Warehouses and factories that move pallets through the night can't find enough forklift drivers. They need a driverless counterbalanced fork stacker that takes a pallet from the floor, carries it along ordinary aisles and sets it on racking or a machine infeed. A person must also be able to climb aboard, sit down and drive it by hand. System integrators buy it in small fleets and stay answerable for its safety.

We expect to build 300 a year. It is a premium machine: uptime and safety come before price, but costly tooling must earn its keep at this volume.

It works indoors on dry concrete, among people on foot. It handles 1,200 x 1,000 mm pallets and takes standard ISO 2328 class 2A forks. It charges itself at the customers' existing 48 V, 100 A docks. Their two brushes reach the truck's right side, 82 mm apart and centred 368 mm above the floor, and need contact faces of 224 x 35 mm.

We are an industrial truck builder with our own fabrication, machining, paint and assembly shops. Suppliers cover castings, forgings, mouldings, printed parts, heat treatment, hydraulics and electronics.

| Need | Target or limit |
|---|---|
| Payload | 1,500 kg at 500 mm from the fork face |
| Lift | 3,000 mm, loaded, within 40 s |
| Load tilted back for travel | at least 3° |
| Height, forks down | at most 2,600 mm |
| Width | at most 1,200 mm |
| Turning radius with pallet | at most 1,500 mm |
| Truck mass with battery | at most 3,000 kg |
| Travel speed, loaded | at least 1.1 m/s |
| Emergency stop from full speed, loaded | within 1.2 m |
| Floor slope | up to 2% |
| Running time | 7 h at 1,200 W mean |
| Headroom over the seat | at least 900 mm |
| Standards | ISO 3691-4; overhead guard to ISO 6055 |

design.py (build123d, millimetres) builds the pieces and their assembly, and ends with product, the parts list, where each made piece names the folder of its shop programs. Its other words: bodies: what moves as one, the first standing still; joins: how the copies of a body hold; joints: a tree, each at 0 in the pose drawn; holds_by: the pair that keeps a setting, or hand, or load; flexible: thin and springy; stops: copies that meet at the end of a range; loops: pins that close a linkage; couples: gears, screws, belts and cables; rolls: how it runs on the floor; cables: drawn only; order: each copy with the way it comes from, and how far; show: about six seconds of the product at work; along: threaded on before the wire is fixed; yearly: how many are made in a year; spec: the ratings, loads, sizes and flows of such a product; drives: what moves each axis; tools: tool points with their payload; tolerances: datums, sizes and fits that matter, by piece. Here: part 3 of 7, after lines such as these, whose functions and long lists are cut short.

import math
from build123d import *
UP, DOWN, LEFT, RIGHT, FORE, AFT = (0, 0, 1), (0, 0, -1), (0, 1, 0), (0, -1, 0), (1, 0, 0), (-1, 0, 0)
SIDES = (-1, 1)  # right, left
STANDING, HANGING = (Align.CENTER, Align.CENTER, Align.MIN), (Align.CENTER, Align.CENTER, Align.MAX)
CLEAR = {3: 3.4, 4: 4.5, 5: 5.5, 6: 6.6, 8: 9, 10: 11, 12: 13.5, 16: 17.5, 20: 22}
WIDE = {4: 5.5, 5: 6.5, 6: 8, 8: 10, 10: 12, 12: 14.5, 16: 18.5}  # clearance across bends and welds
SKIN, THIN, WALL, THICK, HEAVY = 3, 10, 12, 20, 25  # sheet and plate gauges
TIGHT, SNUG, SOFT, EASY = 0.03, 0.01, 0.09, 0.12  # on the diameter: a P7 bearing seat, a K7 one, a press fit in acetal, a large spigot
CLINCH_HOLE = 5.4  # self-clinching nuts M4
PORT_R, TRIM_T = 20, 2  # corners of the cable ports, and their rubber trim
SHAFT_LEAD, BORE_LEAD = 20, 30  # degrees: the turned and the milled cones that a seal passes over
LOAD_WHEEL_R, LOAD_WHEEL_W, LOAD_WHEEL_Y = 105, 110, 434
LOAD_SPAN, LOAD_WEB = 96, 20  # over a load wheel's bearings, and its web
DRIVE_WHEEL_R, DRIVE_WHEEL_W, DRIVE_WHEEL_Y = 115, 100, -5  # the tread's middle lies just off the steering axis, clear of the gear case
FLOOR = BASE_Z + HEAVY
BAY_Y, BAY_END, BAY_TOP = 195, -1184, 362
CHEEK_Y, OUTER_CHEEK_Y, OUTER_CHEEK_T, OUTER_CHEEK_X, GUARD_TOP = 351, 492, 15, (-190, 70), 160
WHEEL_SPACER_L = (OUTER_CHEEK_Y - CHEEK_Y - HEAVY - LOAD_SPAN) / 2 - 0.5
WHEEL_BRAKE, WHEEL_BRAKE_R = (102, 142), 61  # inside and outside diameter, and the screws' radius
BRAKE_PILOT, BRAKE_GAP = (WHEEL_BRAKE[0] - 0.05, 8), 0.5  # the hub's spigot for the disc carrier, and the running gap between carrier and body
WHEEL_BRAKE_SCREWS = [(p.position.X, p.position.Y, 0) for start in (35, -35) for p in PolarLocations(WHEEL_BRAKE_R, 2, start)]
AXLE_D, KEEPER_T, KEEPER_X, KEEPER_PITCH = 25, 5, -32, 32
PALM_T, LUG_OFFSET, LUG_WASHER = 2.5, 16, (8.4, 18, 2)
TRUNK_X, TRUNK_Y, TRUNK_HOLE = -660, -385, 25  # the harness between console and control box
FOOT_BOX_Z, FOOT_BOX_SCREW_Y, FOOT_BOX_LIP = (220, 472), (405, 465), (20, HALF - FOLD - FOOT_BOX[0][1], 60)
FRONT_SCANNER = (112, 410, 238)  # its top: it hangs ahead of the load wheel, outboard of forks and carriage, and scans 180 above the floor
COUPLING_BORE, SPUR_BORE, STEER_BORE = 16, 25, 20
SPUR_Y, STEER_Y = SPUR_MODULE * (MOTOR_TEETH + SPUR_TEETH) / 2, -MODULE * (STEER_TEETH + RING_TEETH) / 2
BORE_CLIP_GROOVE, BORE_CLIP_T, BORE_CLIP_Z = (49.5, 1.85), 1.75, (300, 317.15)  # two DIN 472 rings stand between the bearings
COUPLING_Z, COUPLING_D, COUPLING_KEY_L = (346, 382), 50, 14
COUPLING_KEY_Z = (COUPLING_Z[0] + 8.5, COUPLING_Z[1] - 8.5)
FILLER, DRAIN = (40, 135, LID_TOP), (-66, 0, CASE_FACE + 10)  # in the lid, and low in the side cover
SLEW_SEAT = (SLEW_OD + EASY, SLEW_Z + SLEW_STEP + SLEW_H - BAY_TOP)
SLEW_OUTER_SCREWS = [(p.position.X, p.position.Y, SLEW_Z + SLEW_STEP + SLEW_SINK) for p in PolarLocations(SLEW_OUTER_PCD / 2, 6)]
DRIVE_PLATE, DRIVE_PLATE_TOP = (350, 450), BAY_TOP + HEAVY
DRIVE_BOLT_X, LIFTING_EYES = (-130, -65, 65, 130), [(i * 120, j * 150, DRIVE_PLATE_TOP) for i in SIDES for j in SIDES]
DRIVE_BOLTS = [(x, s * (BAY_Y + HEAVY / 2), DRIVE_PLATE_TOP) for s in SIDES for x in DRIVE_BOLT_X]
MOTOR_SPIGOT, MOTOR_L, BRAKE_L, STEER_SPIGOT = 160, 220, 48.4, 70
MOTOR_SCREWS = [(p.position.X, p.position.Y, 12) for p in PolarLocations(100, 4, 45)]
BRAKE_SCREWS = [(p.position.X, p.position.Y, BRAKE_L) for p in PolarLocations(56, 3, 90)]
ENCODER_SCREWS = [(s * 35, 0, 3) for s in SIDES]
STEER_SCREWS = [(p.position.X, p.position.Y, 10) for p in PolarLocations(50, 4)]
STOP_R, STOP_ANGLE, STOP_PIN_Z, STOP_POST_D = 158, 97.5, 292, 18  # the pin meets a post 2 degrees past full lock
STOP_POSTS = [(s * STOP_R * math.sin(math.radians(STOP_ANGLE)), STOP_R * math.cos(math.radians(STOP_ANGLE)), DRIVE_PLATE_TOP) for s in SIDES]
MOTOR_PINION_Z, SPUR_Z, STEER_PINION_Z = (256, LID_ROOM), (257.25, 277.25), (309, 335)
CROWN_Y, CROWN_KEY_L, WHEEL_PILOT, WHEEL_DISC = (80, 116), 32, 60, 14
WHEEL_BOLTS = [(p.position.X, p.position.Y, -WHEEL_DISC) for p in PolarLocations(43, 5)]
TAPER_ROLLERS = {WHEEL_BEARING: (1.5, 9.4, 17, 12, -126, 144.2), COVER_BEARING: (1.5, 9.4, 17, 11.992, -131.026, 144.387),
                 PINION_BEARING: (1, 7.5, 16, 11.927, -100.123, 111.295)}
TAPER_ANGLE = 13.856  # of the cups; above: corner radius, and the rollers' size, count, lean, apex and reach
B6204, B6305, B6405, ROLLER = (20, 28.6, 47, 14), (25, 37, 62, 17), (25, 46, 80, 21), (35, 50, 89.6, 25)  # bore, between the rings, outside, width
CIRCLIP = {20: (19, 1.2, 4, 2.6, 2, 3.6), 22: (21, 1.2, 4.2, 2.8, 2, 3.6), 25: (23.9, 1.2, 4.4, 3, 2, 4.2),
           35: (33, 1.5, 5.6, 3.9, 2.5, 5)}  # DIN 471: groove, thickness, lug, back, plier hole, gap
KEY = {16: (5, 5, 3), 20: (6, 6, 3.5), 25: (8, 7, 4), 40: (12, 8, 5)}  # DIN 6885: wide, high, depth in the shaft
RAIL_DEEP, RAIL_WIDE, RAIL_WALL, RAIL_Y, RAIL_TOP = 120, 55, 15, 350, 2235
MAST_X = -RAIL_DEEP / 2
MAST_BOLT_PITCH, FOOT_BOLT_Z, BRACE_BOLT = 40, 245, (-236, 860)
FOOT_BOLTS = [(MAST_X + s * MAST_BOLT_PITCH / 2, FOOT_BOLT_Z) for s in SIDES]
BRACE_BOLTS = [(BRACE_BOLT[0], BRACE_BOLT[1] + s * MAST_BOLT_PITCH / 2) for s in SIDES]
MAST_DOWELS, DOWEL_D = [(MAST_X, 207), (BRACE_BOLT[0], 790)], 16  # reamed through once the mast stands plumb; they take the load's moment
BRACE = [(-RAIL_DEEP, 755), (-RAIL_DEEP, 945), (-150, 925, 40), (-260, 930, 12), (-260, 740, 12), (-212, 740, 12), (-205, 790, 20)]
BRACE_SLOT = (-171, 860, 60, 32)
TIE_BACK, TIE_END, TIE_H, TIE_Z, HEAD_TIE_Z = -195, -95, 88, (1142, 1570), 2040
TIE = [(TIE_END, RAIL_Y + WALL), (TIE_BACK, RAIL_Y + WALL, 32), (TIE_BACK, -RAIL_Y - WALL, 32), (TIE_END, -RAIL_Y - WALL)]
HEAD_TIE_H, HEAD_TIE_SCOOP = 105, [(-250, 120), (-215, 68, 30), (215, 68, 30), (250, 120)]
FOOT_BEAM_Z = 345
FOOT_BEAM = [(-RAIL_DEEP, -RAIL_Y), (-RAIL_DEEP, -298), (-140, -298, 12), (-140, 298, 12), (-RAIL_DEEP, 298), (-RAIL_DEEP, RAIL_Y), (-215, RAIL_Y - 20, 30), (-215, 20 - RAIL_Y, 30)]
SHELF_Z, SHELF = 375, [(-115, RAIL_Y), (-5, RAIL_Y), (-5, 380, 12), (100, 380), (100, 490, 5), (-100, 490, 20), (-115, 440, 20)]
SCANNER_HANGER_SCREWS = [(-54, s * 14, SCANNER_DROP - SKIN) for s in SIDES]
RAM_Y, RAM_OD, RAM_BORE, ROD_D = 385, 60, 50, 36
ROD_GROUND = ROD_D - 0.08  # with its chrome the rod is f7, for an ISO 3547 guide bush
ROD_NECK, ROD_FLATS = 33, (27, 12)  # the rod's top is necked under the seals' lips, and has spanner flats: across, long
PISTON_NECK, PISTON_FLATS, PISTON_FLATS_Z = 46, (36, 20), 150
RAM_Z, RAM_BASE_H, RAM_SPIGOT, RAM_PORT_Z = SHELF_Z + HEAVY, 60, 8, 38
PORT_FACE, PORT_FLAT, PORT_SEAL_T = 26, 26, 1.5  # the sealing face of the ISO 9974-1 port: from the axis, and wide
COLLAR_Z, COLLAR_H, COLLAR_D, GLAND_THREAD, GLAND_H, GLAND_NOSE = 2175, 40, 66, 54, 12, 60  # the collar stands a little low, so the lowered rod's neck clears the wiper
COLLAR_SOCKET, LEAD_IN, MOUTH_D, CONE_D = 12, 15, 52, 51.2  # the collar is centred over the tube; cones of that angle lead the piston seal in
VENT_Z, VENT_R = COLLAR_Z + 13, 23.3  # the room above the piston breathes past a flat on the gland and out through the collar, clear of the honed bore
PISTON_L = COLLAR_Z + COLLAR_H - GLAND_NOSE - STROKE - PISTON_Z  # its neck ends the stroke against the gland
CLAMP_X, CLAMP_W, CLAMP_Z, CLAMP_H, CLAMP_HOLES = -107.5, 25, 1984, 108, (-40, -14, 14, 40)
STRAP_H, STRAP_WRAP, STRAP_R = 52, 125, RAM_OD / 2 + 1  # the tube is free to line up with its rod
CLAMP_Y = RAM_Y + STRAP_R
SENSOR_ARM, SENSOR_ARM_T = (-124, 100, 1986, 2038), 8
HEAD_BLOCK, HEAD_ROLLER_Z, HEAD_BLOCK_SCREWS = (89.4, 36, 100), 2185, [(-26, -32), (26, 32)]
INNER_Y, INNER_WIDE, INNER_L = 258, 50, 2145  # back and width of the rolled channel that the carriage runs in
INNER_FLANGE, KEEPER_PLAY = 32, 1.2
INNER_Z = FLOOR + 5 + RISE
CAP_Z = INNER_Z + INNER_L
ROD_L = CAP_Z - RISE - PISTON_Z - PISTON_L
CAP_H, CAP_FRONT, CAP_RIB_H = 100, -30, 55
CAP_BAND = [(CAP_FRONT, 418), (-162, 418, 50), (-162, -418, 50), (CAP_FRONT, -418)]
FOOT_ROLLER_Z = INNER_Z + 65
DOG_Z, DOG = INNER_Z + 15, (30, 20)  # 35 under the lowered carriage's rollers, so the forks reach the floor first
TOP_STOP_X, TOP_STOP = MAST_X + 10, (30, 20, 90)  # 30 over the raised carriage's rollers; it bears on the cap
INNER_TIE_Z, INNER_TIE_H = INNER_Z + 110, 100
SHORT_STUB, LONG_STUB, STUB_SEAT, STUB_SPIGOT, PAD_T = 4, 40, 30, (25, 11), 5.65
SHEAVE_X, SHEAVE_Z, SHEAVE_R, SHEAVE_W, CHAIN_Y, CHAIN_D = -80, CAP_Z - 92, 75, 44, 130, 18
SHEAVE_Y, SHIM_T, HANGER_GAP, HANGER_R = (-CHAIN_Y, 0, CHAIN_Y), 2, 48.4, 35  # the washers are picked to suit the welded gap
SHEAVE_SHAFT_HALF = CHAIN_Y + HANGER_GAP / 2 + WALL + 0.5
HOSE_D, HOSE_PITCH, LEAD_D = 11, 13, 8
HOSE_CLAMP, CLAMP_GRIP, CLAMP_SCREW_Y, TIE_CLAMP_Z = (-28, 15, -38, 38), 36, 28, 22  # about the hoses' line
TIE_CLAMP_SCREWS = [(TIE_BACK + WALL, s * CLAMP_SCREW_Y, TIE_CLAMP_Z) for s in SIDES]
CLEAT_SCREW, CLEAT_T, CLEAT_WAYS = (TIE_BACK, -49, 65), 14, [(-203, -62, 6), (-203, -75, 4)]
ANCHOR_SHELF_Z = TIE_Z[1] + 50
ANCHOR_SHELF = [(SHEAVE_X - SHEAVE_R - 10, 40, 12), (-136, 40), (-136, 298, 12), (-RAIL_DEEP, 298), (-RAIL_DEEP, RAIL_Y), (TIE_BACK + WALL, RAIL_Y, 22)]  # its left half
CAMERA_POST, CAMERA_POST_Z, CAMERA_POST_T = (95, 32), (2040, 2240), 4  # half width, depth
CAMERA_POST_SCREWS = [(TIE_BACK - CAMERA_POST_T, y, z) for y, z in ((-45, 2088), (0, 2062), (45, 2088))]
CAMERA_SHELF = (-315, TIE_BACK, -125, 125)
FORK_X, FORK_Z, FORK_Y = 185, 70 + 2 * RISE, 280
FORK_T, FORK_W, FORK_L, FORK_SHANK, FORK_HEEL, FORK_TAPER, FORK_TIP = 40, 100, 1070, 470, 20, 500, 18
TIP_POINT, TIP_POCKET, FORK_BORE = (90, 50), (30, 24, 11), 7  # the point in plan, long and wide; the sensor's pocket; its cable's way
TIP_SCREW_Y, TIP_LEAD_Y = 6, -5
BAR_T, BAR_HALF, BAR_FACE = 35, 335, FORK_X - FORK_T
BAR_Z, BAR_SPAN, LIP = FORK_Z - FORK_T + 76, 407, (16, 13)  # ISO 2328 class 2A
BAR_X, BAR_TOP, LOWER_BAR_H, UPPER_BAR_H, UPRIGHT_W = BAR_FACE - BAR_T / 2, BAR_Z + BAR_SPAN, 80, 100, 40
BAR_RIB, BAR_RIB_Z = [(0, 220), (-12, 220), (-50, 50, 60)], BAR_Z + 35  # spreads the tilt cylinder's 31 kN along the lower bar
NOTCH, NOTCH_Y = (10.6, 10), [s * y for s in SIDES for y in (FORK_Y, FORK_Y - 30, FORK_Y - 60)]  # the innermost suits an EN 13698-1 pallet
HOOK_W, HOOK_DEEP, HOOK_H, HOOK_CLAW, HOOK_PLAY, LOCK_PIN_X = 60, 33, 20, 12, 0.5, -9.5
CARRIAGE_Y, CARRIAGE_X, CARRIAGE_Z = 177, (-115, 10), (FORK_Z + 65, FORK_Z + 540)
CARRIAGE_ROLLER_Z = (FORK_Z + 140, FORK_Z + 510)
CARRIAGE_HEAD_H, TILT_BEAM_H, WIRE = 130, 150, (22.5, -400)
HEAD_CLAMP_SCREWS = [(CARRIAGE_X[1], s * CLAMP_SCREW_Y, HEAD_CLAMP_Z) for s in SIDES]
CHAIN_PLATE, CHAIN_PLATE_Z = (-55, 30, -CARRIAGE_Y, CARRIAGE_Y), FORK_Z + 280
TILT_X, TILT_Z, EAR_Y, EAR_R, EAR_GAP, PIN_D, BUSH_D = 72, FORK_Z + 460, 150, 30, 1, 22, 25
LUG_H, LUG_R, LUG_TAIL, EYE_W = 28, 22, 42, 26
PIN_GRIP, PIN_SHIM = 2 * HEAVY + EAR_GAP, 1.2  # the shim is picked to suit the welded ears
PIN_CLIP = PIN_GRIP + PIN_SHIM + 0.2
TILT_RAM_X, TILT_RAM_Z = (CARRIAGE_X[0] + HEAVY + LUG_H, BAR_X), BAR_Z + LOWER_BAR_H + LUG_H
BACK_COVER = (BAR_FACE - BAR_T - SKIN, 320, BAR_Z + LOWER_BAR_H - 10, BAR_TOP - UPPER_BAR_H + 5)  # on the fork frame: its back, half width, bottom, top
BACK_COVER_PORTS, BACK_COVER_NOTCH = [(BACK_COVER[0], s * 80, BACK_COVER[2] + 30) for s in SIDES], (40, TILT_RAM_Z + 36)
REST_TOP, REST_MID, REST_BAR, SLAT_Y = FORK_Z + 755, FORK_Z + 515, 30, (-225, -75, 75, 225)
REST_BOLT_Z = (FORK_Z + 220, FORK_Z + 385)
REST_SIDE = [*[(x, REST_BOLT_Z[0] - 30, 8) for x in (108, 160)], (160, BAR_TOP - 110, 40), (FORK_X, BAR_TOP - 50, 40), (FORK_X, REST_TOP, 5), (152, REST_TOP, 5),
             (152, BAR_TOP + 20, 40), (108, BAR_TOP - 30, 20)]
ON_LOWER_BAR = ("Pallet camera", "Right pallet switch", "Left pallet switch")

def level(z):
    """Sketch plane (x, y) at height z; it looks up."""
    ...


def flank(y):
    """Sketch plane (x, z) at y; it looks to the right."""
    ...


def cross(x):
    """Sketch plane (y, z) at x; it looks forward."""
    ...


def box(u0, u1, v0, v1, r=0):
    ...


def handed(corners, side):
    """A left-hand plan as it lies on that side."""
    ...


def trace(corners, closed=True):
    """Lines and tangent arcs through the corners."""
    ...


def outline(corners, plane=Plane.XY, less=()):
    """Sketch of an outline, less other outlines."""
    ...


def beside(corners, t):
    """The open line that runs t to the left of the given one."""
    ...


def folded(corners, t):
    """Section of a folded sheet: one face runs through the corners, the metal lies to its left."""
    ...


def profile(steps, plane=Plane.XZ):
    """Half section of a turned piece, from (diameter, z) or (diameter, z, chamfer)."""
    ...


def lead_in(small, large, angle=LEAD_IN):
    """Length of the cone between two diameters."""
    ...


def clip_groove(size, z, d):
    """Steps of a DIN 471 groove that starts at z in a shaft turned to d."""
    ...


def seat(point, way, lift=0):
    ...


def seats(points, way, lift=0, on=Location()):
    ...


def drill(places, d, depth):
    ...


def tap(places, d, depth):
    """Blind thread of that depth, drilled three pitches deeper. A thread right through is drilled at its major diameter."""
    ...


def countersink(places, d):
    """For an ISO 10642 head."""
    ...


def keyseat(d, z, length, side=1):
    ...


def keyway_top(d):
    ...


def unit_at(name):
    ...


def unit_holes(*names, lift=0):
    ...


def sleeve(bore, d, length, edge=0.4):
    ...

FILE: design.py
def make_drive_plate():
    top = Pos(0, 0, DRIVE_PLATE_TOP)
    steering = top * Pos(0, STEER_Y, 0)
    with BuildPart() as plate:
        with BuildSketch(level(BAY_TOP)):
            RectangleRounded(*DRIVE_PLATE, 40)
        extrude(amount=HEAVY)
        drill([top], MOTOR_SPIGOT, HEAVY)
        drill([steering], STEER_SPIGOT, HEAVY)
        drill([seat((0, 0, BAY_TOP), DOWN)], *SLEW_SEAT)
        drill(seats(DRIVE_BOLTS, UP), WIDE[12], HEAVY)
        drill([top * Pos(x, y, 0) for x, y, _ in SLEW_OUTER_SCREWS + LIFTING_EYES], 10, HEAVY)
        tap(seats(MOTOR_SCREWS, UP, -12, top), 8, 15)
        tap(seats(STEER_SCREWS, UP, -10, steering), 6, 12)
        drill(seats(STOP_POSTS, UP), STOP_POST_D, HEAVY)
        drill([top * Pos(0, STOP_R, 0)], 12, HEAVY)  # M12 x 1 for the zero switch
        drill([top * Pos(*FILLER[:2])], 25, HEAVY)  # the oil filler lies under it when the wheel stands straight
    return plate.part


def make_steering_stop_post():
    lead, fit = STOP_POST_D - 0.2, STOP_POST_D + TIGHT
    with BuildPart() as post:
        revolve(profile([(0, -4), (24, -4, 0.5), (24, 0), (fit, 0), (fit, HEAVY - 1), (lead, HEAVY), (lead, 67, 0.5), (0, 67)]), Axis.Z)
    return post.part


def make_traction_stator():
    with BuildPart() as motor:
        with BuildSketch():
            RectangleRounded(166, 166, 12)
        extrude(amount=12)
        Cylinder(MOTOR_SPIGOT / 2 - 0.02, 4, align=HANGING)
        Cylinder(70, MOTOR_L, align=STANDING)
        with BuildSketch(level(30)):  # cooling ribs
            with PolarLocations(72, 20):
                Rectangle(12, 4)
        extrude(amount=MOTOR_L - 50)
        extrude(outline(box(60, 100, -40, 40, 5), level(140)), 60)  # terminal box
        revolve(profile([(0, -4), (30.1, -4), (30.1, 45), (81, 45), (81, 175), (30.1, 175), (30.1, MOTOR_L), (0, MOTOR_L)]), Axis.Z, mode=Mode.SUBTRACT)
        drill(seats(MOTOR_SCREWS, UP), CLEAR[8], 12)
        drill(seats(BRAKE_SCREWS, UP, MOTOR_L - BRAKE_L), 6, 15)
    return motor.part


def make_traction_rotor():
    shoulder = COUPLING_Z[1] + 1 - DRIVE_PLATE_TOP
    end = shoulder - COUPLING_KEY_L - 4
    with BuildPart() as rotor:
        revolve(profile([(0, end), (COUPLING_BORE, end, 0.8), (COUPLING_BORE, shoulder), (30, shoulder), (30, 45.2), (80, 45.2), (80, 174.8), (30, 174.8), (30, MOTOR_L),
                         (20, MOTOR_L), (20, MOTOR_L + 30), (10, MOTOR_L + 30), (10, MOTOR_L + 65), (0, MOTOR_L + 65)]), Axis.Z)
        keyseat(COUPLING_BORE, COUPLING_KEY_Z[1] - DRIVE_PLATE_TOP, COUPLING_KEY_L)
        keyseat(20, MOTOR_L + 11, 20)
    return rotor.part


def make_brake_body():
    with BuildPart() as brake:
        revolve(profile([(98, 0), (128, 0), (128, 9), (122, 9), (122, 16), (128, 16), (128, BRAKE_L, 2), (36, BRAKE_L), (36, 9.4), (98, 9.4)]), Axis.Z)
        drill(seats(BRAKE_SCREWS, UP), CLEAR[6], BRAKE_L)
        drill(seats(ENCODER_SCREWS, UP, BRAKE_L - 3), 4, 8)
    return brake.part


def make_brake_disc():
    with BuildPart() as disc:
        revolve(profile([(20, 0), (29, 0), (29, 0.2), (95, 0.2), (95, 9.2), (34, 9.2), (34, 22), (20, 22)]), Axis.Z)
        extrude(outline(box(0, keyway_top(20), -3, 3)), 22, mode=Mode.SUBTRACT)
    return disc.part


def make_traction_encoder():
    with BuildPart() as encoder:
        Cylinder(41, 3, align=STANDING)
        Cylinder(28, 30, align=STANDING)
        Cylinder(5.5, 20, align=STANDING, mode=Mode.SUBTRACT)
        drill(seats(ENCODER_SCREWS, UP), CLEAR[4], 3)
    return encoder.part


def make_steering_motor():
    with BuildPart() as motor:
        revolve(profile([(25.1, -4), (STEER_SPIGOT - 0.04, -4, 0.5), (STEER_SPIGOT - 0.04, 0), (114, 0), (114, 10), (82, 10), (82, 105, 3), (0, 105), (0, 40), (25.1, 40)]), Axis.Z)
        extrude(outline(box(-30, 30, -30, 30, 6), level(105)), 105)
        with Locations((0, 0, 210)):
            Cylinder(27, 28, align=STANDING)  # absolute encoder
        drill(seats(STEER_SCREWS, UP), CLEAR[6], 10)
    return motor.part

def make_steering_output():
    low, high = (z - DRIVE_PLATE_TOP for z in STEER_PINION_Z)
    with BuildPart() as shaft:
        revolve(profile([(0, low - 4), (20, low - 4, 0.5), *clip_groove(20, low - 1.3, 20), (20, high), (25, high), (25, 39.9), (0, 39.9)]), Axis.Z)
        keyseat(20, (low + high) / 2, 20)
    return shaft.part


def make_drive_hub():
    rim, (outer, inner) = 2 * DRIVE_WHEEL_R - 40, (DRIVE_WHEEL_Y + s * DRIVE_WHEEL_W / 2 for s in SIDES)
    with BuildPart() as hub:
        revolve(profile([(WHEEL_PILOT, -WHEEL_DISC), (rim - 28, -WHEEL_DISC), (rim - 20, outer), (rim, outer), (rim, inner), (rim - 20, inner), (rim - 28, 0), (WHEEL_PILOT, 0, 1)]), Axis.Z)
        drill(seats(WHEEL_BOLTS, DOWN), CLEAR[10], WHEEL_DISC)
    return hub.part


def make_load_hub():
    rim, half, boss, (_, _, bore, wide) = 2 * LOAD_WHEEL_R - 40, LOAD_WHEEL_W / 2, LOAD_SPAN / 2, B6405
    inner, outer = WHEEL_BRAKE[0] - 2, WHEEL_BRAKE[1] + 4
    pilot = [(inner, LOAD_WEB / 2 + BRAKE_PILOT[1]), (BRAKE_PILOT[0], LOAD_WEB / 2 + BRAKE_PILOT[1] - 1), (BRAKE_PILOT[0], LOAD_WEB / 2)]
    side = [(70, boss - wide), (bore - TIGHT, boss - wide), (bore - TIGHT, boss, 0.5), (inner - 2, boss), *pilot, (outer, LOAD_WEB / 2), (outer + 2, half), (rim, half)]
    with BuildPart() as hub:
        revolve(profile(side + handed(side, -1)[::-1]), Axis.Z)
        drill(seats(WHEEL_BRAKE_SCREWS, DOWN, LOAD_WEB / 2), CLEAR[6], LOAD_WEB)
    return hub.part


def make_wheel_brake_body():
    """Magnet, springs and fixed discs, in the load wheel's dish. Its hub centres it on the axle and spaces the wheel; screws to the outer cheek take the torque."""
    (inner, outer), back = WHEEL_BRAKE, OUTER_CHEEK_Y - LOAD_WHEEL_Y
    mouth, bore, hub = inner + 10 + 2 * BRAKE_GAP, AXLE_D + 0.03, back - WHEEL_SPACER_L
    with BuildPart() as brake:
        revolve(profile([(mouth, 26, 0.5), (outer, 26, 1), (outer, back, 1), (bore, back, 1), (bore, hub, 0.4), (34, hub), (34, back - 6), (inner, back - 6), (inner, 42), (mouth, 42)]), Axis.Z)
        drill(seats(WHEEL_BRAKE_SCREWS, UP, back), 6, 12)
    return brake.part


def make_wheel_brake_disc():
    """The carrier of the turning discs, screwed to the wheel's web."""
    (inner, outer), web = WHEEL_BRAKE, LOAD_WEB / 2
    with BuildPart() as disc:
        revolve(profile([(inner, web), (outer, web, 1), (outer, 24), (inner + 10, 24), (inner + 10, 40), (inner, 40)]), Axis.Z)
        drill(seats(WHEEL_BRAKE_SCREWS, DOWN, -web), 6, 12)
    return disc.part


def make_tyre(r, width):
    with BuildPart() as tyre:
        revolve(outline([(r - 20, -width / 2), (r, 2 - width / 2, 6), (r, width / 2 - 2, 6), (r - 20, width / 2)], Plane.XZ), Axis.Z)
    return tyre.part


# ======== Outer mast
def channel(wide):
    u, inner = RAIL_DEEP / 2, RAIL_DEEP / 2 - RAIL_WALL
    return [(u, 0), (-u, 0), (-u, wide), (-inner, wide), (-inner, RAIL_WALL), (inner, RAIL_WALL), (inner, wide), (u, wide)]


def make_outer_rail():
    """A channel, its back on y = 0 and its flanges toward +y."""
    head = seats([(x, 0, HEAD_ROLLER_Z + z) for x, z in HEAD_BLOCK_SCREWS], RIGHT)
    with BuildPart() as rail:
        extrude(outline(channel(RAIL_WIDE), level(FLOOR)), RAIL_TOP - FLOOR)
        drill(seats([(x - MAST_X, 0, z) for x, z in FOOT_BOLTS], RIGHT), 12, RAIL_WALL)
        drill([seat((MAST_DOWELS[0][0] - MAST_X, 0, MAST_DOWELS[0][1]), RIGHT)], DOWEL_D, RAIL_WALL)
        drill(head, CLEAR[10], RAIL_WALL)
        countersink(head, 10)
    return rail.part


def make_mast_tie():
    with BuildPart() as tie:
        extrude(outline(folded(TIE, WALL)), TIE_H)
        drill(seats(TIE_CLAMP_SCREWS, FORE), 6, WALL)
        drill([seat(CLEAT_SCREW, AFT)], 4, WALL)
    return tie.part


def make_head_tie():
    with BuildPart() as tie:
        extrude(outline(folded(TIE, WALL)), HEAD_TIE_H)
        extrude(outline(HEAD_TIE_SCOOP, cross(TIE_BACK)), WALL, mode=Mode.SUBTRACT)
        drill(seats(CAMERA_POST_SCREWS, AFT, -CAMERA_POST_T, Pos(0, 0, -HEAD_TIE_Z)), 8, WALL)
    return tie.part


def make_foot_beam():
    with BuildPart() as beam:
        extrude(outline(FOOT_BEAM, level(FOOT_BEAM_Z)), HEAVY)
        tap(unit_holes("Flow divider", "Mast switch"), 4, 8)
    return beam.part


def make_mast_brace():
    x, z, length, wide = BRACE_SLOT
    with BuildPart() as brace:
        extrude(outline(BRACE, flank(HEAVY / 2), [box(x - length / 2, x + length / 2, z - wide / 2, z + wide / 2, wide / 2)]), HEAVY)
        drill(seats([(u, HEAVY / 2, v) for u, v in BRACE_BOLTS], LEFT), 16, HEAVY)
        drill([seat((MAST_DOWELS[1][0], HEAVY / 2, MAST_DOWELS[1][1]), LEFT)], DOWEL_D, HEAVY)
    return brace.part


def make_mast_shim():
    with BuildPart() as shim:
        with BuildSketch():
            RectangleRounded(MAST_BOLT_PITCH + 40, 44, 4)
            with GridLocations(MAST_BOLT_PITCH, 0, 2, 1):
                Circle(WIDE[16] / 2, mode=Mode.SUBTRACT)
        extrude(amount=CHEEK_Y - RAIL_Y)
    return shim.part


def make_cylinder_shelf():
    """Drawn for the left side; turned over, it serves on the right, where it carries the height encoder."""
    with BuildPart() as shelf:
        extrude(outline(SHELF), HEAVY / 2, both=True)
        drill([Pos(MAST_X, RAM_Y, HEAVY / 2)], WIDE[12], HEAVY)
        tap(seats([(SHELF[3][0], y, 0) for y in FOOT_BOX_SCREW_Y], FORE), 6, 12)
        drill([Pos(at.position.X, -at.position.Y, HEAVY / 2) for at in unit_holes("Height encoder")], 4, HEAVY)
        drill([Pos(FRONT_SCANNER[0] + x, FRONT_SCANNER[1] + y, HEAVY / 2) for x, y, _ in SCANNER_HANGER_SCREWS], 6, HEAVY)
    return shelf.part


def make_clamp_block():
    high = CLAMP_Y - RAIL_Y
    with BuildPart() as block:
        Box(CLAMP_W, CLAMP_H, high, align=STANDING)
        tap([Pos(0, v, high) for v in CLAMP_HOLES], 8, 16)
    return block.part


def make_cylinder_strap():
    """About the cylinder's axis, for the left side."""
    r, wrap = STRAP_R, math.radians(STRAP_WRAP)
    leg = r * math.tan(wrap / 2)
    line = [(CLAMP_X - CLAMP_W / 2 - MAST_X, r), (leg, r, r), (leg + (leg + 4) * math.cos(wrap), r - (leg + 4) * math.sin(wrap))]
    with BuildPart() as strap:
        extrude(outline(folded(line, SKIN)), STRAP_H / 2, both=True)
        drill(seats([(CLAMP_X - MAST_X, r + SKIN, s * (CLAMP_HOLES[1] - CLAMP_HOLES[0]) / 2) for s in SIDES], LEFT), CLEAR[8], SKIN)
    return strap.part


def make_sensor_arm():
    y = -CLAMP_Y
    with BuildPart() as arm:
        extrude(outline(box(*SENSOR_ARM, 4), flank(y)), SENSOR_ARM_T)
        drill(seats([(CLAMP_X, y, CLAMP_Z + v) for v in CLAMP_HOLES[2:]], LEFT), CLEAR[8], SENSOR_ARM_T)
        drill(unit_holes("Load height sensor"), 4, SENSOR_ARM_T)
    return arm.part


def anchor_plate(plan, z, x):
    """A plate that takes two chain anchors, and lets the hoses and the cable through between them."""
    with BuildPart() as plate:
        extrude(outline(plan, level(z)), HEAVY)
        drill([Pos(x, s * CHAIN_Y, z + HEAVY) for s in SIDES], CLEAR[16], HEAVY)
    return plate.part


def notched(x0, x1, y0, y1, floor):
    return [(x0, y0), (x1, y0), (x1, -40), (floor, -40, 12), (floor, 40, 12), (x1, 40), (x1, y1), (x0, y1)]


def make_anchor_shelf():
    """It fills the upper tie from rail to rail, so that the two carry the chains as one T beam."""
    return anchor_plate(ANCHOR_SHELF + handed(ANCHOR_SHELF, -1)[::-1], ANCHOR_SHELF_Z, SHEAVE_X - SHEAVE_R)


def make_camera_post():
    (half, deep), (low, high) = CAMERA_POST, CAMERA_POST_Z
    plan = folded([(TIE_BACK - deep, -half), (TIE_BACK, -half, 9), (TIE_BACK, half, 9), (TIE_BACK - deep, half)], CAMERA_POST_T)
    with BuildPart() as post:
        extrude(outline(plan, level(low)), high - low)
        extrude(outline(box(-55, 55, low + 75, high - 20, 15), cross(TIE_BACK)), -CAMERA_POST_T, mode=Mode.SUBTRACT)
        drill(seats(CAMERA_POST_SCREWS, AFT), CLEAR[8], CAMERA_POST_T)
    return post.part


def make_camera_shelf():
    with BuildPart() as shelf:
        extrude(outline(box(*CAMERA_SHELF, 8), level(CAMERA_POST_Z[1])), CAMERA_POST_T)
        drill(unit_holes("Mast camera"), 4, CAMERA_POST_T)
        drill([unit_at("Mast camera")], TRUNK_HOLE, CAMERA_POST_T)
    return shelf.part


def make_head_block():
    """Lies in the top of the outer rail, its back on y = 0, and carries the head roller."""
    with BuildPart() as block:
        Box(*HEAD_BLOCK, align=(Align.CENTER, Align.MIN, Align.CENTER))
        drill([seat((0, 0, 0), RIGHT)], STUB_SPIGOT[0], HEAD_BLOCK[1])
        tap(seats([(x, 0, z) for x, z in HEAD_BLOCK_SCREWS], RIGHT), 10, 18)
    return block.part


def roller_stub(shoulder):
    """z = 0 is the face that it is welded to; the wear pad plugs into its end."""
    d, end, (spigot, deep) = ROLLER[0], shoulder + STUB_SEAT, STUB_SPIGOT
    with BuildPart() as stub:
        revolve(profile([(0, -deep), (spigot - 0.1, -deep, 1), (spigot - 0.1, 0), (45, 0), (45, shoulder, 0.5), (d, shoulder), *clip_groove(d, shoulder + ROLLER[3], d),
                         (d, end, 0.8), (16, end, 0.5), (16, end - 14), (0, end - 14)]), Axis.Z)
    return stub.part


def make_roller_stub():
    return roller_stub(SHORT_STUB)


def make_foot_stub():
    return roller_stub(LONG_STUB)


def make_wear_pad():
    with BuildPart() as pad:
        revolve(profile([(0, -11), (16 + SOFT, -11, 0.8), (16 + SOFT, 0), (44, 0), (44, PAD_T, 1.5), (0, PAD_T)]), Axis.Z)
    return pad.part


# ======== Lift cylinders
def cylinder_plug():
    top = RAM_BASE_H + RAM_SPIGOT
    with BuildPart() as plug:
        revolve(profile([(0, 0), (RAM_OD, 0, 1), (RAM_OD, RAM_BASE_H, 3), (RAM_BORE - 0.1, RAM_BASE_H), (RAM_BORE - 0.1, top, 1), (0, top)]), Axis.Z)
    return plug.part


def make_cylinder_base():
    top = RAM_BASE_H + RAM_SPIGOT
    port = seat((-PORT_FACE, 0, RAM_PORT_Z), AFT)
    with BuildPart() as base:
        add(cylinder_plug())
        tap([seat((0, 0, 0), DOWN)], 12, 18)
        with Locations(port):
            Box(PORT_FLAT, RAM_OD, RAM_OD, align=STANDING, mode=Mode.SUBTRACT)
        drill([port], 16, 14)  # M16 x 1.5 for the hose-burst valve
        drill([port], 14.5, 18)
        drill([port], 8, PORT_FACE)
        drill([Pos(0, 0, top)], 10, top - RAM_PORT_Z + 5)
    return base.part


def make_cylinder_tube():
    length = COLLAR_Z - RAM_Z - RAM_BASE_H
    rim = length - (MOUTH_D - CONE_D) / 2
    with BuildPart() as barrel:
        revolve(profile([(RAM_BORE, 0), (RAM_OD, 0), (RAM_OD, length), (MOUTH_D, length), (CONE_D, rim), (RAM_BORE, rim - lead_in(RAM_BORE, CONE_D))]), Axis.Z)
    return barrel.part


def make_cylinder_collar():
    socket, throat, relief = RAM_OD + 0.1, CONE_D - 0.4, GLAND_THREAD + 0.6
    with BuildPart() as collar:
        revolve(profile([(throat, 0), (socket, 0), (socket, -COLLAR_SOCKET, 0.5), (COLLAR_D, -COLLAR_SOCKET), (COLLAR_D, COLLAR_H, 0.5), (GLAND_THREAD, COLLAR_H),
                         (GLAND_THREAD, 18), (relief, 18), (relief, 2 + lead_in(throat, relief)), (throat, 2)]), Axis.Z)
        drill([seat((-COLLAR_D / 2, 0, VENT_Z - COLLAR_Z), AFT)], 5, COLLAR_D / 2)
    return collar.part


def make_gland():
    """z = 0 seats on the collar. The guide bush goes in from below, rod seal and wiper from above."""
    nose, vent = RAM_BORE - 0.4, VENT_Z - COLLAR_Z - COLLAR_H
    with BuildPart() as gland:
        revolve(profile([(40, -GLAND_NOSE, 0.5), (nose, -GLAND_NOSE, 1), (nose, -20), (GLAND_THREAD, -20, 1), (GLAND_THREAD, -3), (GLAND_THREAD - 2.4, -3), (GLAND_THREAD - 2.4, 0),
                         (COLLAR_D, 0, 0.5), (COLLAR_D, GLAND_H, 1.5), (47.2, GLAND_H), (46, GLAND_H - lead_in(46, 47.2, SHAFT_LEAD)), (46, GLAND_H - 14),
                         (ROD_D + 0.5, GLAND_H - 14), (ROD_D + 0.5, 31 - GLAND_NOSE), (40, 31 - GLAND_NOSE)]), Axis.Z)
        drill([Pos(s * 27.5, 0, GLAND_H) for s in SIDES], 4, 6)  # for a pin spanner
        with Locations((-VENT_R, 0, -GLAND_NOSE)):
            Box(RAM_BORE, RAM_BORE, GLAND_NOSE + vent + 2, align=(Align.MAX, Align.CENTER, Align.MIN), mode=Mode.SUBTRACT)
    return gland.part


def spanner_flats(across, length, z):
    with Locations((0, 0, z)), GridLocations(2 * across, 0, 2, 1):
        Box(across, 2 * across, length, mode=Mode.SUBTRACT)


def piston_blank():
    d = RAM_BORE - 0.2
    with BuildPart() as blank:
        revolve(profile([(0, 0), (d, 0, 1), (d, 8.8), (40, 8.8), (40, 16), (d, 16), (d, 45, 1), (PISTON_NECK, 45), (PISTON_NECK, PISTON_L, 0.5), (13, PISTON_L), (13, PISTON_L + 4),
                         (16, PISTON_L + 4), (16, PISTON_L + 24, 1.5), (0, PISTON_L + 24)]), Axis.Z)
    return blank.part


def make_piston():
    with BuildPart() as piston:
        add(piston_blank())
        spanner_flats(*PISTON_FLATS, PISTON_FLATS_Z)
    return piston.part


def rod_ends():
    """(diameter, z) along the rod's foot and along its top."""
    neck = ROD_L - ROD_FLATS[1]
    return [(ROD_GROUND - 2, 0), (ROD_GROUND, 1)], [(ROD_GROUND, neck - lead_in(ROD_NECK, ROD_GROUND, SHAFT_LEAD)), (ROD_NECK, neck), (ROD_NECK, ROD_L - 0.5), (ROD_NECK - 1, ROD_L)]


def make_piston_rod():
    foot, top = rod_ends()
    with BuildPart() as rod:
        revolve(profile([(0, 0), *foot, *top, (0, ROD_L)]), Axis.Z)
        spanner_flats(*ROD_FLATS, ROD_L - ROD_FLATS[1] / 2)
        tap([Pos(0, 0, ROD_L), seat((0, 0, 0), DOWN)], 16, 28)
    return rod.part


# ======== Inner mast
def make_inner_flange():
    with BuildPart() as flange:
        Box(RAIL_WALL, INNER_FLANGE, INNER_L, align=STANDING)
    return flange.part


def make_inner_web():
    """A channel like the outer rail, its back on y = 0 and its flanges toward +y."""
    with BuildPart() as rail:
        extrude(outline(channel(INNER_WIDE), level(INNER_Z)), INNER_L)
        drill([seat((0, 0, FOOT_ROLLER_Z), RIGHT)], STUB_SPIGOT[0], RAIL_WALL)
        drill([seat((0, 0, DOG_Z), RIGHT)], 10, RAIL_WALL)
        drill(seats([(s * (SHEAVE_X - MAST_X), 0, SHEAVE_Z) for s in SIDES], RIGHT), 28, RAIL_WALL)  # the sheave shaft goes in through the rear one
    return rail.part


def make_inner_tie():
    with BuildPart() as tie:
        Box(WALL, 2 * (INNER_Y + INNER_FLANGE - 13), INNER_TIE_H, align=STANDING)
    return tie.part


def make_cap_plate():
    front = [(CAP_FRONT, -330, 20), (0, -305, 12), (0, 305, 12), (CAP_FRONT, 330, 20)]
    with BuildPart() as plate:
        extrude(outline(beside(CAP_BAND, THIN) + front, level(CAP_Z)), HEAVY)
        drill([Pos(MAST_X, s * RAM_Y, CAP_Z + HEAVY) for s in SIDES], WIDE[16], HEAVY)
    return plate.part


def make_cap_band():
    with BuildPart() as band:
        extrude(outline(folded(CAP_BAND, THIN), level(CAP_Z)), CAP_H)
    return band.part


def make_cap_rib():
    with BuildPart() as rib:
        Box(THIN, 2 * (CAP_BAND[0][1] - THIN - 1), CAP_RIB_H, align=STANDING)
    return rib.part


def lug(reach, r, t, hole, root=0):
    """A round-nosed lug about its hole, on the plane y = 0; its root lies reach toward -x."""
    root = root or r
    with BuildPart() as plate:
        extrude(outline([(-reach, -root), (0, -r), (r, -r, r), (r, r, r), (0, r), (-reach, root)], flank(t / 2)), t)
        drill([seat((0, t / 2, 0), LEFT)], hole, t)
    return plate.part


def make_sheave_hanger():
    return lug(CAP_Z - SHEAVE_Z, HANGER_R, WALL, B6305[0])


def make_sheave_shaft():
    d = B6305[0] - 0.02
    end = [*clip_groove(25, SHEAVE_SHAFT_HALF, d), (d, SHEAVE_SHAFT_HALF + 6, 1), (0, SHEAVE_SHAFT_HALF + 6)]
    with BuildPart() as shaft:
        revolve(profile(handed(end, -1)[::-1] + end), Axis.Z)
    return shaft.part


def pulley(tread, tight):
    """A wheel with that tread, on two 6305 bearings that stop on a rib; the hangers keep them in."""
    half, (_, _, bore, wide) = SHEAVE_W / 2, B6305
    pocket = [(bore - tight, half, 0.5), (bore - tight, half - wide), (54, half - wide)]
    with BuildPart() as wheel:
        revolve(profile(handed(pocket, -1)[::-1] + [(2 * SHEAVE_R + 4, -half, 0.5), *tread, (2 * SHEAVE_R + 4, half, 0.5)] + pocket), Axis.Z)
    return wheel.part


def groove(z, wide, floor):
    return [(2 * SHEAVE_R + 4, z - wide / 2), (floor, z - wide / 2), (floor, z + wide / 2), (2 * SHEAVE_R + 4, z + wide / 2)]


def make_chain_sheave():
    return pulley(groove(0, 30, 2 * SHEAVE_R - CHAIN_D - 1), TIGHT)


def make_hose_pulley():
    return pulley(groove(0, 2 * HOSE_PITCH + HOSE_D + 1, 2 * SHEAVE_R - HOSE_D - 1), SOFT)


def make_sheave_spacer():
    return sleeve(B6305[0] + 0.2, 34, SHEAVE_W - 2 * B6305[3])


def make_stop_dog():
    return make_ring(CLEAR[10], *DOG)


def make_top_stop():
    with BuildPart() as stop:
        Box(*TOP_STOP, align=HANGING)
    return stop.part


# ======== Carriage, fork frame and forks
def make_carriage_plate():
    (back, front), (low, high) = CARRIAGE_X, CARRIAGE_Z
    with BuildPart() as plate:
        extrude(outline([(back, low, 15), (front, low, 30), (front, high), (back, high, 40)], flank(HEAVY / 2)), HEAVY)
        drill(seats([(MAST_X, HEAVY / 2, z) for z in CARRIAGE_ROLLER_Z], LEFT), STUB_SPIGOT[0], HEAVY)
    return plate.part


def make_carriage_head():
    half, high, tip = CARRIAGE_Y + HEAVY + 15, CARRIAGE_Z[1], WIRE[1] - 10
    low = high - CARRIAGE_HEAD_H
    with BuildPart() as plate:  # its arm takes the height encoder's wire
        extrude(outline([(half, low, 12), (half, high, 12), (tip, high, 5), (tip, high - 28, 5), (-half, high - 40, 20), (-half, low, 12)], cross(CARRIAGE_X[1])), HEAVY)
        tap(seats(HEAD_CLAMP_SCREWS, AFT), 6, 12)
    return plate.part


def make_tilt_beam():
    with BuildPart() as beam:
        Box(HEAVY, 2 * CARRIAGE_Y, TILT_BEAM_H)
    return beam.part


def make_chain_plate():
    return anchor_plate(notched(*CHAIN_PLATE, SHEAVE_X + SHEAVE_R - 20), CHAIN_PLATE_Z, SHEAVE_X + SHEAVE_R)


def make_carriage_ear():
    return lug(TILT_X - CARRIAGE_X[1] - HEAVY, EAR_R, HEAVY, PIN_D, 42)


def make_cylinder_lug():
    return lug(LUG_H, LUG_R, WALL, PIN_D)


def make_frame_lug():
    """About the rod's pin. It hooks behind the lower bar, and is welded along the bar's top and back and along the rib."""
    half, rib = BAR_T / 2, BAR_RIB_Z + THICK - TILT_RAM_Z
    corners = [(half, -LUG_H), (LUG_R, 0), (LUG_R, LUG_R, LUG_R), (4 - LUG_R, LUG_R, LUG_R - 2), (-31, rib + 14, 8), (-half - LUG_TAIL, rib + 12), (-half - LUG_TAIL, rib),
               (-half, rib), (-half, -LUG_H)]
    with BuildPart() as plate:
        extrude(outline(corners, flank(WALL / 2)), WALL)
        drill([seat((0, WALL / 2, 0), LEFT)], PIN_D, WALL)
    return plate.part


def make_frame_ear():
    back, low = BAR_FACE - BAR_T - TILT_X, BAR_TOP - UPPER_BAR_H - TILT_Z
    corners = [(back, low + 8), (back, -36), (EAR_R, -28), (EAR_R, EAR_R, EAR_R), (-EAR_R, EAR_R, EAR_R), (-EAR_R, -30, 40), (back - 20, low + 8)]
    with BuildPart() as ear:
        extrude(outline(corners, flank(HEAVY / 2)), HEAVY)
        drill([seat((0, HEAVY / 2, 0), LEFT)], BUSH_D, HEAVY)
    return ear.part


def make_tilt_pin():
    """A pressed land under the head keeps it from turning, so the bush takes the wear."""
    d, fit, end = PIN_D - 0.04, PIN_D + TIGHT, PIN_GRIP + 7
    with BuildPart() as pin:
        revolve(profile([(0, -5), (30, -5, 1), (30, 0), (fit, 0), (fit, WALL - 1), (d, WALL), *clip_groove(PIN_D, PIN_CLIP, d), (d, end, 1), (0, end)]), Axis.Z)
    return pin.part


def bar_section(edge, high, way):
    """A fork bar with its ISO 2328 lip at height edge; way is +1 if the lip points up."""
    back, root = BAR_FACE - BAR_T, edge - way * LIP[1]
    return outline([(BAR_FACE, edge), (BAR_FACE - LIP[0], edge), (BAR_FACE - LIP[0], root), (back, root), (back, edge - way * high), (BAR_FACE, edge - way * high)], flank(BAR_HALF))


def make_upper_bar():
    with BuildPart() as bar:
        extrude(bar_section(BAR_TOP, UPPER_BAR_H, 1), 2 * BAR_HALF)
        with Locations(*[(BAR_X, y, BAR_TOP) for y in NOTCH_Y]):
            Box(BAR_T, *NOTCH, align=HANGING, mode=Mode.SUBTRACT)
        tap([seat((BAR_X, s * BAR_HALF, REST_BOLT_Z[1]), (0, s, 0)) for s in SIDES], 12, 24)
        tap(unit_holes("Inclinometer hub"), 4, 8)
    return bar.part


def make_lower_bar():
    with BuildPart() as bar:
        extrude(bar_section(BAR_Z, LOWER_BAR_H, -1), 2 * BAR_HALF)
        tap(unit_holes(*ON_LOWER_BAR), 4, 8)
    return bar.part


def make_bar_rib():
    with BuildPart() as rib:
        extrude(outline(BAR_RIB + handed(BAR_RIB, -1)[::-1]), THICK)
    return rib.part


def make_frame_upright():
    with BuildPart() as upright:
        extrude(outline(box(BAR_FACE - BAR_T, BAR_FACE, BAR_Z + LOWER_BAR_H, BAR_TOP - UPPER_BAR_H), flank(UPRIGHT_W / 2)), UPRIGHT_W)
        drill([seat((BAR_X, UPRIGHT_W / 2, REST_BOLT_Z[0]), LEFT)], 12, UPRIGHT_W)
    return upright.part


def make_back_cover():
    (x, half, low, high), (notch, top) = BACK_COVER, BACK_COVER_NOTCH
    with BuildPart() as cover:
        extrude(outline(box(-half, half, low, high, 5), cross(x), [box(-notch, notch, 0, top, 15)]), SKIN)
        drill(seats(BACK_COVER_PORTS, AFT), TRUNK_HOLE, SKIN)
    return cover.part


def make_backrest_side():
    with BuildPart() as side:
        extrude(outline(REST_SIDE, flank(THIN / 2)), THIN)
        drill(seats([(BAR_X, THIN / 2, z) for z in REST_BOLT_Z], LEFT), WIDE[12], THIN)
    return side.part


def make_backrest_bar():
    with BuildPart() as bar:
        Box(REST_BAR, 2 * BAR_HALF, THIN, align=HANGING)
    return bar.part


def make_backrest_slat():
    with BuildPart() as slat:
        Box(20, THIN, REST_TOP - REST_MID - THIN, align=STANDING)
    return slat.part


def lead_line():
    """The way of the tip sensor's cable, closed in along the middle of the fork's section."""
    return [(-FORK_T / 2, FORK_SHANK), (-FORK_T / 2, -FORK_T / 2, FORK_HEEL + FORK_T / 2), (FORK_L - FORK_TAPER, -FORK_T / 2, 500), (FORK_L - TIP_POCKET[0] + 1, -FORK_TIP / 2)]


def make_fork():
    """The origin lies in the heel, where the face and the top of the blade meet."""
    side = [(0, FORK_SHANK), (-FORK_T, FORK_SHANK), (-FORK_T, -FORK_T, FORK_HEEL + FORK_T), (FORK_L - FORK_TAPER, -FORK_T), (FORK_L, -FORK_TIP), (FORK_L, 0), (0, 0, FORK_HEEL)]
    point, (deep, wide, high) = [(FORK_L - TIP_POINT[0], FORK_W / 2), (FORK_L, TIP_POINT[1] / 2), (FORK_L, FORK_W / 2)], TIP_POCKET
    upper, lower = Pos(-FORK_T, 0, BAR_TOP - FORK_Z), Pos(-FORK_T, 0, BAR_Z - HOOK_PLAY - FORK_Z) * Rot(180, 0, 0)
    with BuildPart() as fork:
        extrude(outline(side, flank(FORK_W / 2)), FORK_W)
        for s in SIDES:
            extrude(outline(handed(point, s)), FORK_T, both=True, mode=Mode.SUBTRACT)
        for at in (upper, lower):
            extrude(at * hook_section(), HOOK_W)
        drill([upper * Pos(LOCK_PIN_X, 0, HOOK_H)], 12, HOOK_H)
        with BuildSketch(level(FORK_SHANK)):
            with Locations((-FORK_T / 2, TIP_LEAD_Y)):
                Circle(FORK_BORE / 2)
        sweep(path=flank(TIP_LEAD_Y) * trace(lead_line(), closed=False), mode=Mode.SUBTRACT)
        with Locations((FORK_L - deep / 2, 0, -FORK_TIP / 2)):
            Box(deep, wide, high, mode=Mode.SUBTRACT)
        tap([seat((FORK_L - deep, TIP_SCREW_Y, -FORK_TIP / 2), FORE)], 4, 10)
    return fork.part


def hook_section():
    """About the front edge of the lip that it hangs on."""
    claw = -LIP[0] - HOOK_PLAY
    return outline([(2, 0), (2, HOOK_H), (-HOOK_DEEP, HOOK_H), (-HOOK_DEEP, -HOOK_CLAW), (claw, -HOOK_CLAW), (claw, 0)], flank(HOOK_W / 2))


# ======== Standard parts
def hexagon(across, z, high, mode=Mode.ADD):
    with BuildSketch(level(z)) as sketch:
        RegularPolygon(across / 2, 6, major_radius=False)
    extrude(sketch.sketch, high, mode=mode)


def make_cap_screw(d, length):
    head, key = {3: (5.5, 2.5), 4: (7, 3), 6: (10, 5), 8: (13, 6), 10: (16, 8)}[d]
    with BuildPart() as screw:
        revolve(profile([(0, -length), (d, -length, 0.4), (d, 0), (head, 0), (head, d, d / 10), (0, d)]), Axis.Z)
        hexagon(key, d, -0.55 * d, Mode.SUBTRACT)
    return screw.part


def make_button_screw(d, length):
    head, key = {4: (7.6, 2.5), 5: (9.5, 3), 6: (10.5, 4)}[d]
    with BuildPart() as screw:
        revolve(profile([(0, -length), (d, -length, 0.4), (d, 0), (head, 0), (head, 0.1 * d), (0.8 * head, 0.35 * d), (0.45 * head, 0.55 * d), (0, 0.55 * d)]), Axis.Z)
        hexagon(key, 0.55 * d, -0.33 * d, Mode.SUBTRACT)
    return screw.part


def make_sunk_screw(d, length):
    with BuildPart() as screw:
        revolve(profile([(0, -length), (d, -length, 0.4), (d, -0.62 * d), (2.24 * d, 0), (0, 0)]), Axis.Z)
        hexagon({5: 3, 8: 5, 10: 6}[d], 0, -0.44 * d, Mode.SUBTRACT)
    return screw.part


def make_bolt(d, length):
    across, high = {8: (13, 5.3), 10: (16, 6.4)}[d]
    with BuildPart() as bolt:
        revolve(profile([(0, -length), (d, -length, 0.6), (d, 0), (0, 0)]), Axis.Z)
        hexagon(across, 0, high)
    return bolt.part


def make_flange_bolt(d, length):
    across, high, flange = {8: (13, 8.1, 18), 10: (15, 9.2, 22.3), 12: (16, 11.5, 26.6), 16: (21, 14.4, 35)}[d]  # DIN 6921
    with BuildPart() as bolt:
        revolve(profile([(0, -length), (d, -length, 0.6), (d, 0), (flange, 0), (flange, 0.15 * d), (across - 1, 0.35 * d), (0, 0.35 * d)]), Axis.Z)
        hexagon(across, 0, high)
    return bolt.part


def make_oil_plug():
    with BuildPart() as plug:
        revolve(profile([(0, -12), (12, -12, 0.8), (12, 0), (17, 0), (17, 3, 0.4), (0, 3)]), Axis.Z)
        hexagon(6, 3, -7, Mode.SUBTRACT)
    return plug.part


def make_breather_plug():
    with BuildPart() as plug:
        revolve(profile([(0, -9), (12, -9, 0.8), (12, 8), (16, 8), (16, 16, 2), (0, 16)]), Axis.Z)
        hexagon(17, 0, 6)
        drill([seat((0, 0, -9), DOWN)], 4, 17)
        drill([seat((6, 0, 7), FORE)], 1.5, 12)
    return plug.part


def make_clinch_nut():
    with BuildPart() as nut:
        revolve(profile([(4, -0.9), (CLINCH_HOLE, -0.9), (CLINCH_HOLE, 0), (7.9, 0), (7.9, 2), (4, 2)]), Axis.Z)
    return nut.part


def make_nut(d):
    across, high = {4: (7, 3.2), 8: (13, 6.8), 12: (17, 4), 16: (24, 14.8), 20: (30, 18), 22: (27, 6)}[d]
    with BuildPart() as nut:
        hexagon(across, 0, high)
        Hole(d / 2)
    return nut.part


def make_shaft_nut(d, face, outside, high):
    with BuildPart() as nut:
        revolve(profile([(d, 0), (face, 0), (outside, 2), (outside, high), (d, high)]), Axis.Z)
        with PolarLocations(outside / 2, 4):
            Box(4, 5, high, align=STANDING, mode=Mode.SUBTRACT)
    return nut.part


def make_ring(bore, d, high):
    with BuildPart() as ring:
        Cylinder(d / 2, high, align=STANDING)
        Hole(bore / 2)
    return ring.part


def make_pin(d, low, high):
    with BuildPart() as pin:
        revolve(profile([(0, low), (d, low, 0.5), (d, high, 0.5), (0, high)]), Axis.Z)
    return pin.part


def make_circlip(size):
    groove_d, t, ear, back, hole, gap = CIRCLIP[size]
    inner, across = groove_d / 2, gap / 2 + hole
    with BuildPart() as clip:
        with BuildSketch() as flat:
            with Locations((0, 0.2 * back)):
                Circle(inner + 0.8 * back)
            with Locations(*[(s * across, -0.6 * inner) for s in SIDES]):
                Rectangle(2 * hole, inner + ear, align=(Align.CENTER, Align.MAX))
            Circle(inner + ear, mode=Mode.INTERSECT)
            Circle(inner, mode=Mode.SUBTRACT)
            Rectangle(gap, inner + 2 * ear, align=(Align.CENTER, Align.MAX), mode=Mode.SUBTRACT)
            fillet(flat.vertices(), 0.15 * back)
            with Locations(*[(s * across, -math.sqrt((inner + ear - hole) ** 2 - across ** 2)) for s in SIDES]):
                Circle(hole / 2, mode=Mode.SUBTRACT)
        extrude(amount=t)
    return clip.part

def make_bore_circlip():
    r = BORE_CLIP_GROOVE[0] / 2
    with BuildPart() as clip:
        with BuildSketch():
            Circle(r)
            with Locations((0, -1)):
                Circle(r - 3.4, mode=Mode.SUBTRACT)
            Rectangle(16, r, align=(Align.CENTER, Align.MAX), mode=Mode.SUBTRACT)
            with PolarLocations(r - 3.4, 2, -115, 100):
                Circle(3)
                Circle(1.25, mode=Mode.SUBTRACT)
        extrude(amount=BORE_CLIP_T)
    return clip.part


def make_key(d, length):
    wide, high, _ = KEY[d]
    with BuildPart() as key:
        with BuildSketch():
            SlotOverall(length, wide)
        extrude(amount=high)
        chamfer(key.edges().filter_by(Plane.XY), 0.3)
    return key.part


def make_inner_ring(size):
    return sleeve(size[0], size[1], size[3], 0.5)


def make_outer_ring(size):
    return sleeve(size[1] + 0.1, size[2], size[3], 0.5)


def make_bearing_cup(size):
    (_, d, _, _, wide), (corner, _, _, _, apex, _) = size, TAPER_ROLLERS[size]
    slope = math.tan(math.radians(TAPER_ANGLE))
    with BuildPart() as cup:
        Cylinder(d / 2, wide, align=STANDING)
        fillet(cup.edges().filter_by(GeomType.CIRCLE).sort_by(Axis.Z)[0], corner)
        Cone(0.04 - apex * slope, 0.04 + (wide - apex) * slope, wide, align=STANDING, mode=Mode.SUBTRACT)
    return cup.part


def make_bearing_cone(size):
    """The inner ring with its rollers and cage."""
    (bore, d, total, wide, _), (corner, roller, count, lean, apex, reach) = size, TAPER_ROLLERS[size]
    half, long = math.radians(TAPER_ANGLE - lean), 0.68 * wide
    low, high = total - 0.87 * wide, total - 0.19 * wide
    r_low, r_high = ((z - apex) * math.tan(math.radians(lean) - half) + 0.05 for z in (low, high))
    cage, flare, thin = (bore + d) / 4 + 0.2 * roller, 0.41 * wide * math.tan(math.radians(lean)), 0.12 * roller
    with BuildPart() as cone:
        with Locations((0, 0, (low + high) / 2)):
            Cone(cage - flare, cage + flare, 0.82 * wide)
            Cone(cage - flare - thin, cage + flare - thin, 0.82 * wide, mode=Mode.SUBTRACT)
        with Locations(*[Rot(0, 0, 360 * k / count) * Pos(0, 0, apex) * Rot(0, lean, 0) * Pos(0, 0, reach) for k in range(count)]):
            Cone((reach - long / 2) * math.tan(half), (reach + long / 2) * math.tan(half), long)
        revolve(outline([(bore / 2, total - wide), (r_low + thin, total - wide), (r_low + thin, low), (r_low, low), (r_high, high), (r_high + 0.35 * roller, high),
                         (r_high + 0.35 * roller, total), (bore / 2, total)], Plane.XZ), Axis.Z)
        fillet(cone.edges().filter_by(GeomType.CIRCLE).group_by(Axis.Z)[-1].sort_by(SortBy.RADIUS)[0], corner)
    return cone.part


def make_lip_seal(bore, d, high):
    with BuildPart() as seal:
        revolve(profile([(bore + 1, 0), (d, 0, 0.5), (d, high), (d - 3, high), (d - 4, 3), (bore + 4, 3), (bore + 3, high), (bore, high), (bore, high - 2)]), Axis.Z)
    return seal.part


def make_u_cup(bore, d):
    """A symmetric cup for rod or piston. Its lips point down, to the pressure, and are drawn as they stand free."""
    with BuildPart() as seal:
        revolve(profile([(bore - 0.7, 0), (bore + 3, 0), (bore + 5, 3), (d - 3, 0), (d + 0.7, 0), (d + 0.7, 2), (d, 5), (d, 7), (bore, 7), (bore, 5), (bore - 0.7, 2)]), Axis.Z)
    return seal.part


def make_o_ring(bore, cord):
    with BuildPart() as ring:
        Torus((bore + cord) / 2, cord / 2)
    return ring.part


def make_grommet():
    with BuildPart() as grommet:
        revolve(profile([(18, -SKIN - 2), (28, -SKIN - 2, 1), (28, -SKIN), (TRUNK_HOLE, -SKIN), (TRUNK_HOLE, 0), (30, 0), (30, 2, 1), (18, 2)]), Axis.Z)
    return grommet.part


def make_trim(port, t):
    """Rubber angle, laid round a port in a plate t thick."""
    u, v = (port[1] - port[0]) / 2, (port[3] - port[2]) / 2
    rim = lambda grow: box(-u - grow, u + grow, -v - grow, v + grow, PORT_R + grow)
    with BuildPart() as trim:
        extrude(outline(rim(0), less=[rim(-TRIM_T)]), -t)
        extrude(outline(rim(6), less=[rim(-TRIM_T)]), TRIM_T)
    return trim.part


def make_bush(hole, bore, t):
    with BuildPart() as bush:
        revolve(profile([(bore, -t), (hole + 0.4, -t, 0.5), (hole + 0.4, 0), (hole + 8, 0), (hole + 8, TRIM_T, 1), (bore, TRIM_T)]), Axis.Z)
    return bush.part


def make_hose_clamp():
    """Its two halves as they lie closed; the screws go in from either face."""
    back, front = HOSE_CLAMP[:2]
    with BuildPart() as clamp:
        extrude(outline(box(*HOSE_CLAMP, 2)), 15, both=True)
        drill([Pos(0, s * HOSE_PITCH, 15) for s in SIDES], HOSE_D - 0.3, 30)
        drill([Pos(0, 0, 15)], LEAD_D - 0.3, 30)
        for x, way in ((back, AFT), (front, FORE)):
            mouths = seats([(x, s * CLAMP_SCREW_Y, 0) for s in SIDES], way)
            drill(mouths, CLEAR[6], CLAMP_GRIP)
            drill(mouths, 11, front - back - CLAMP_GRIP)
    return clamp.part


def make_cable_cleat():
    x, y, z = CLEAT_SCREW
    with BuildPart() as cleat:
        extrude(outline(box(x - CLEAT_T, x, y - 33, y + 7, 2), level(z)), 7, both=True)
        for u, v, d in CLEAT_WAYS:
            drill([Pos(u, v, z + 7)], d - 0.3, 14)
        drill([seat(CLEAT_SCREW, FORE)], CLEAR[4], CLEAT_T)
    return cleat.part


def make_contact_lug():
    with BuildPart() as palm:
        extrude(outline(box(-9, 9, -LUG_OFFSET - 6, 9, 8)), PALM_T)
        Hole(4.2)
        with Locations((0, -LUG_OFFSET, 0)):
            Cylinder(5.5, 16, align=STANDING)
    return palm.part
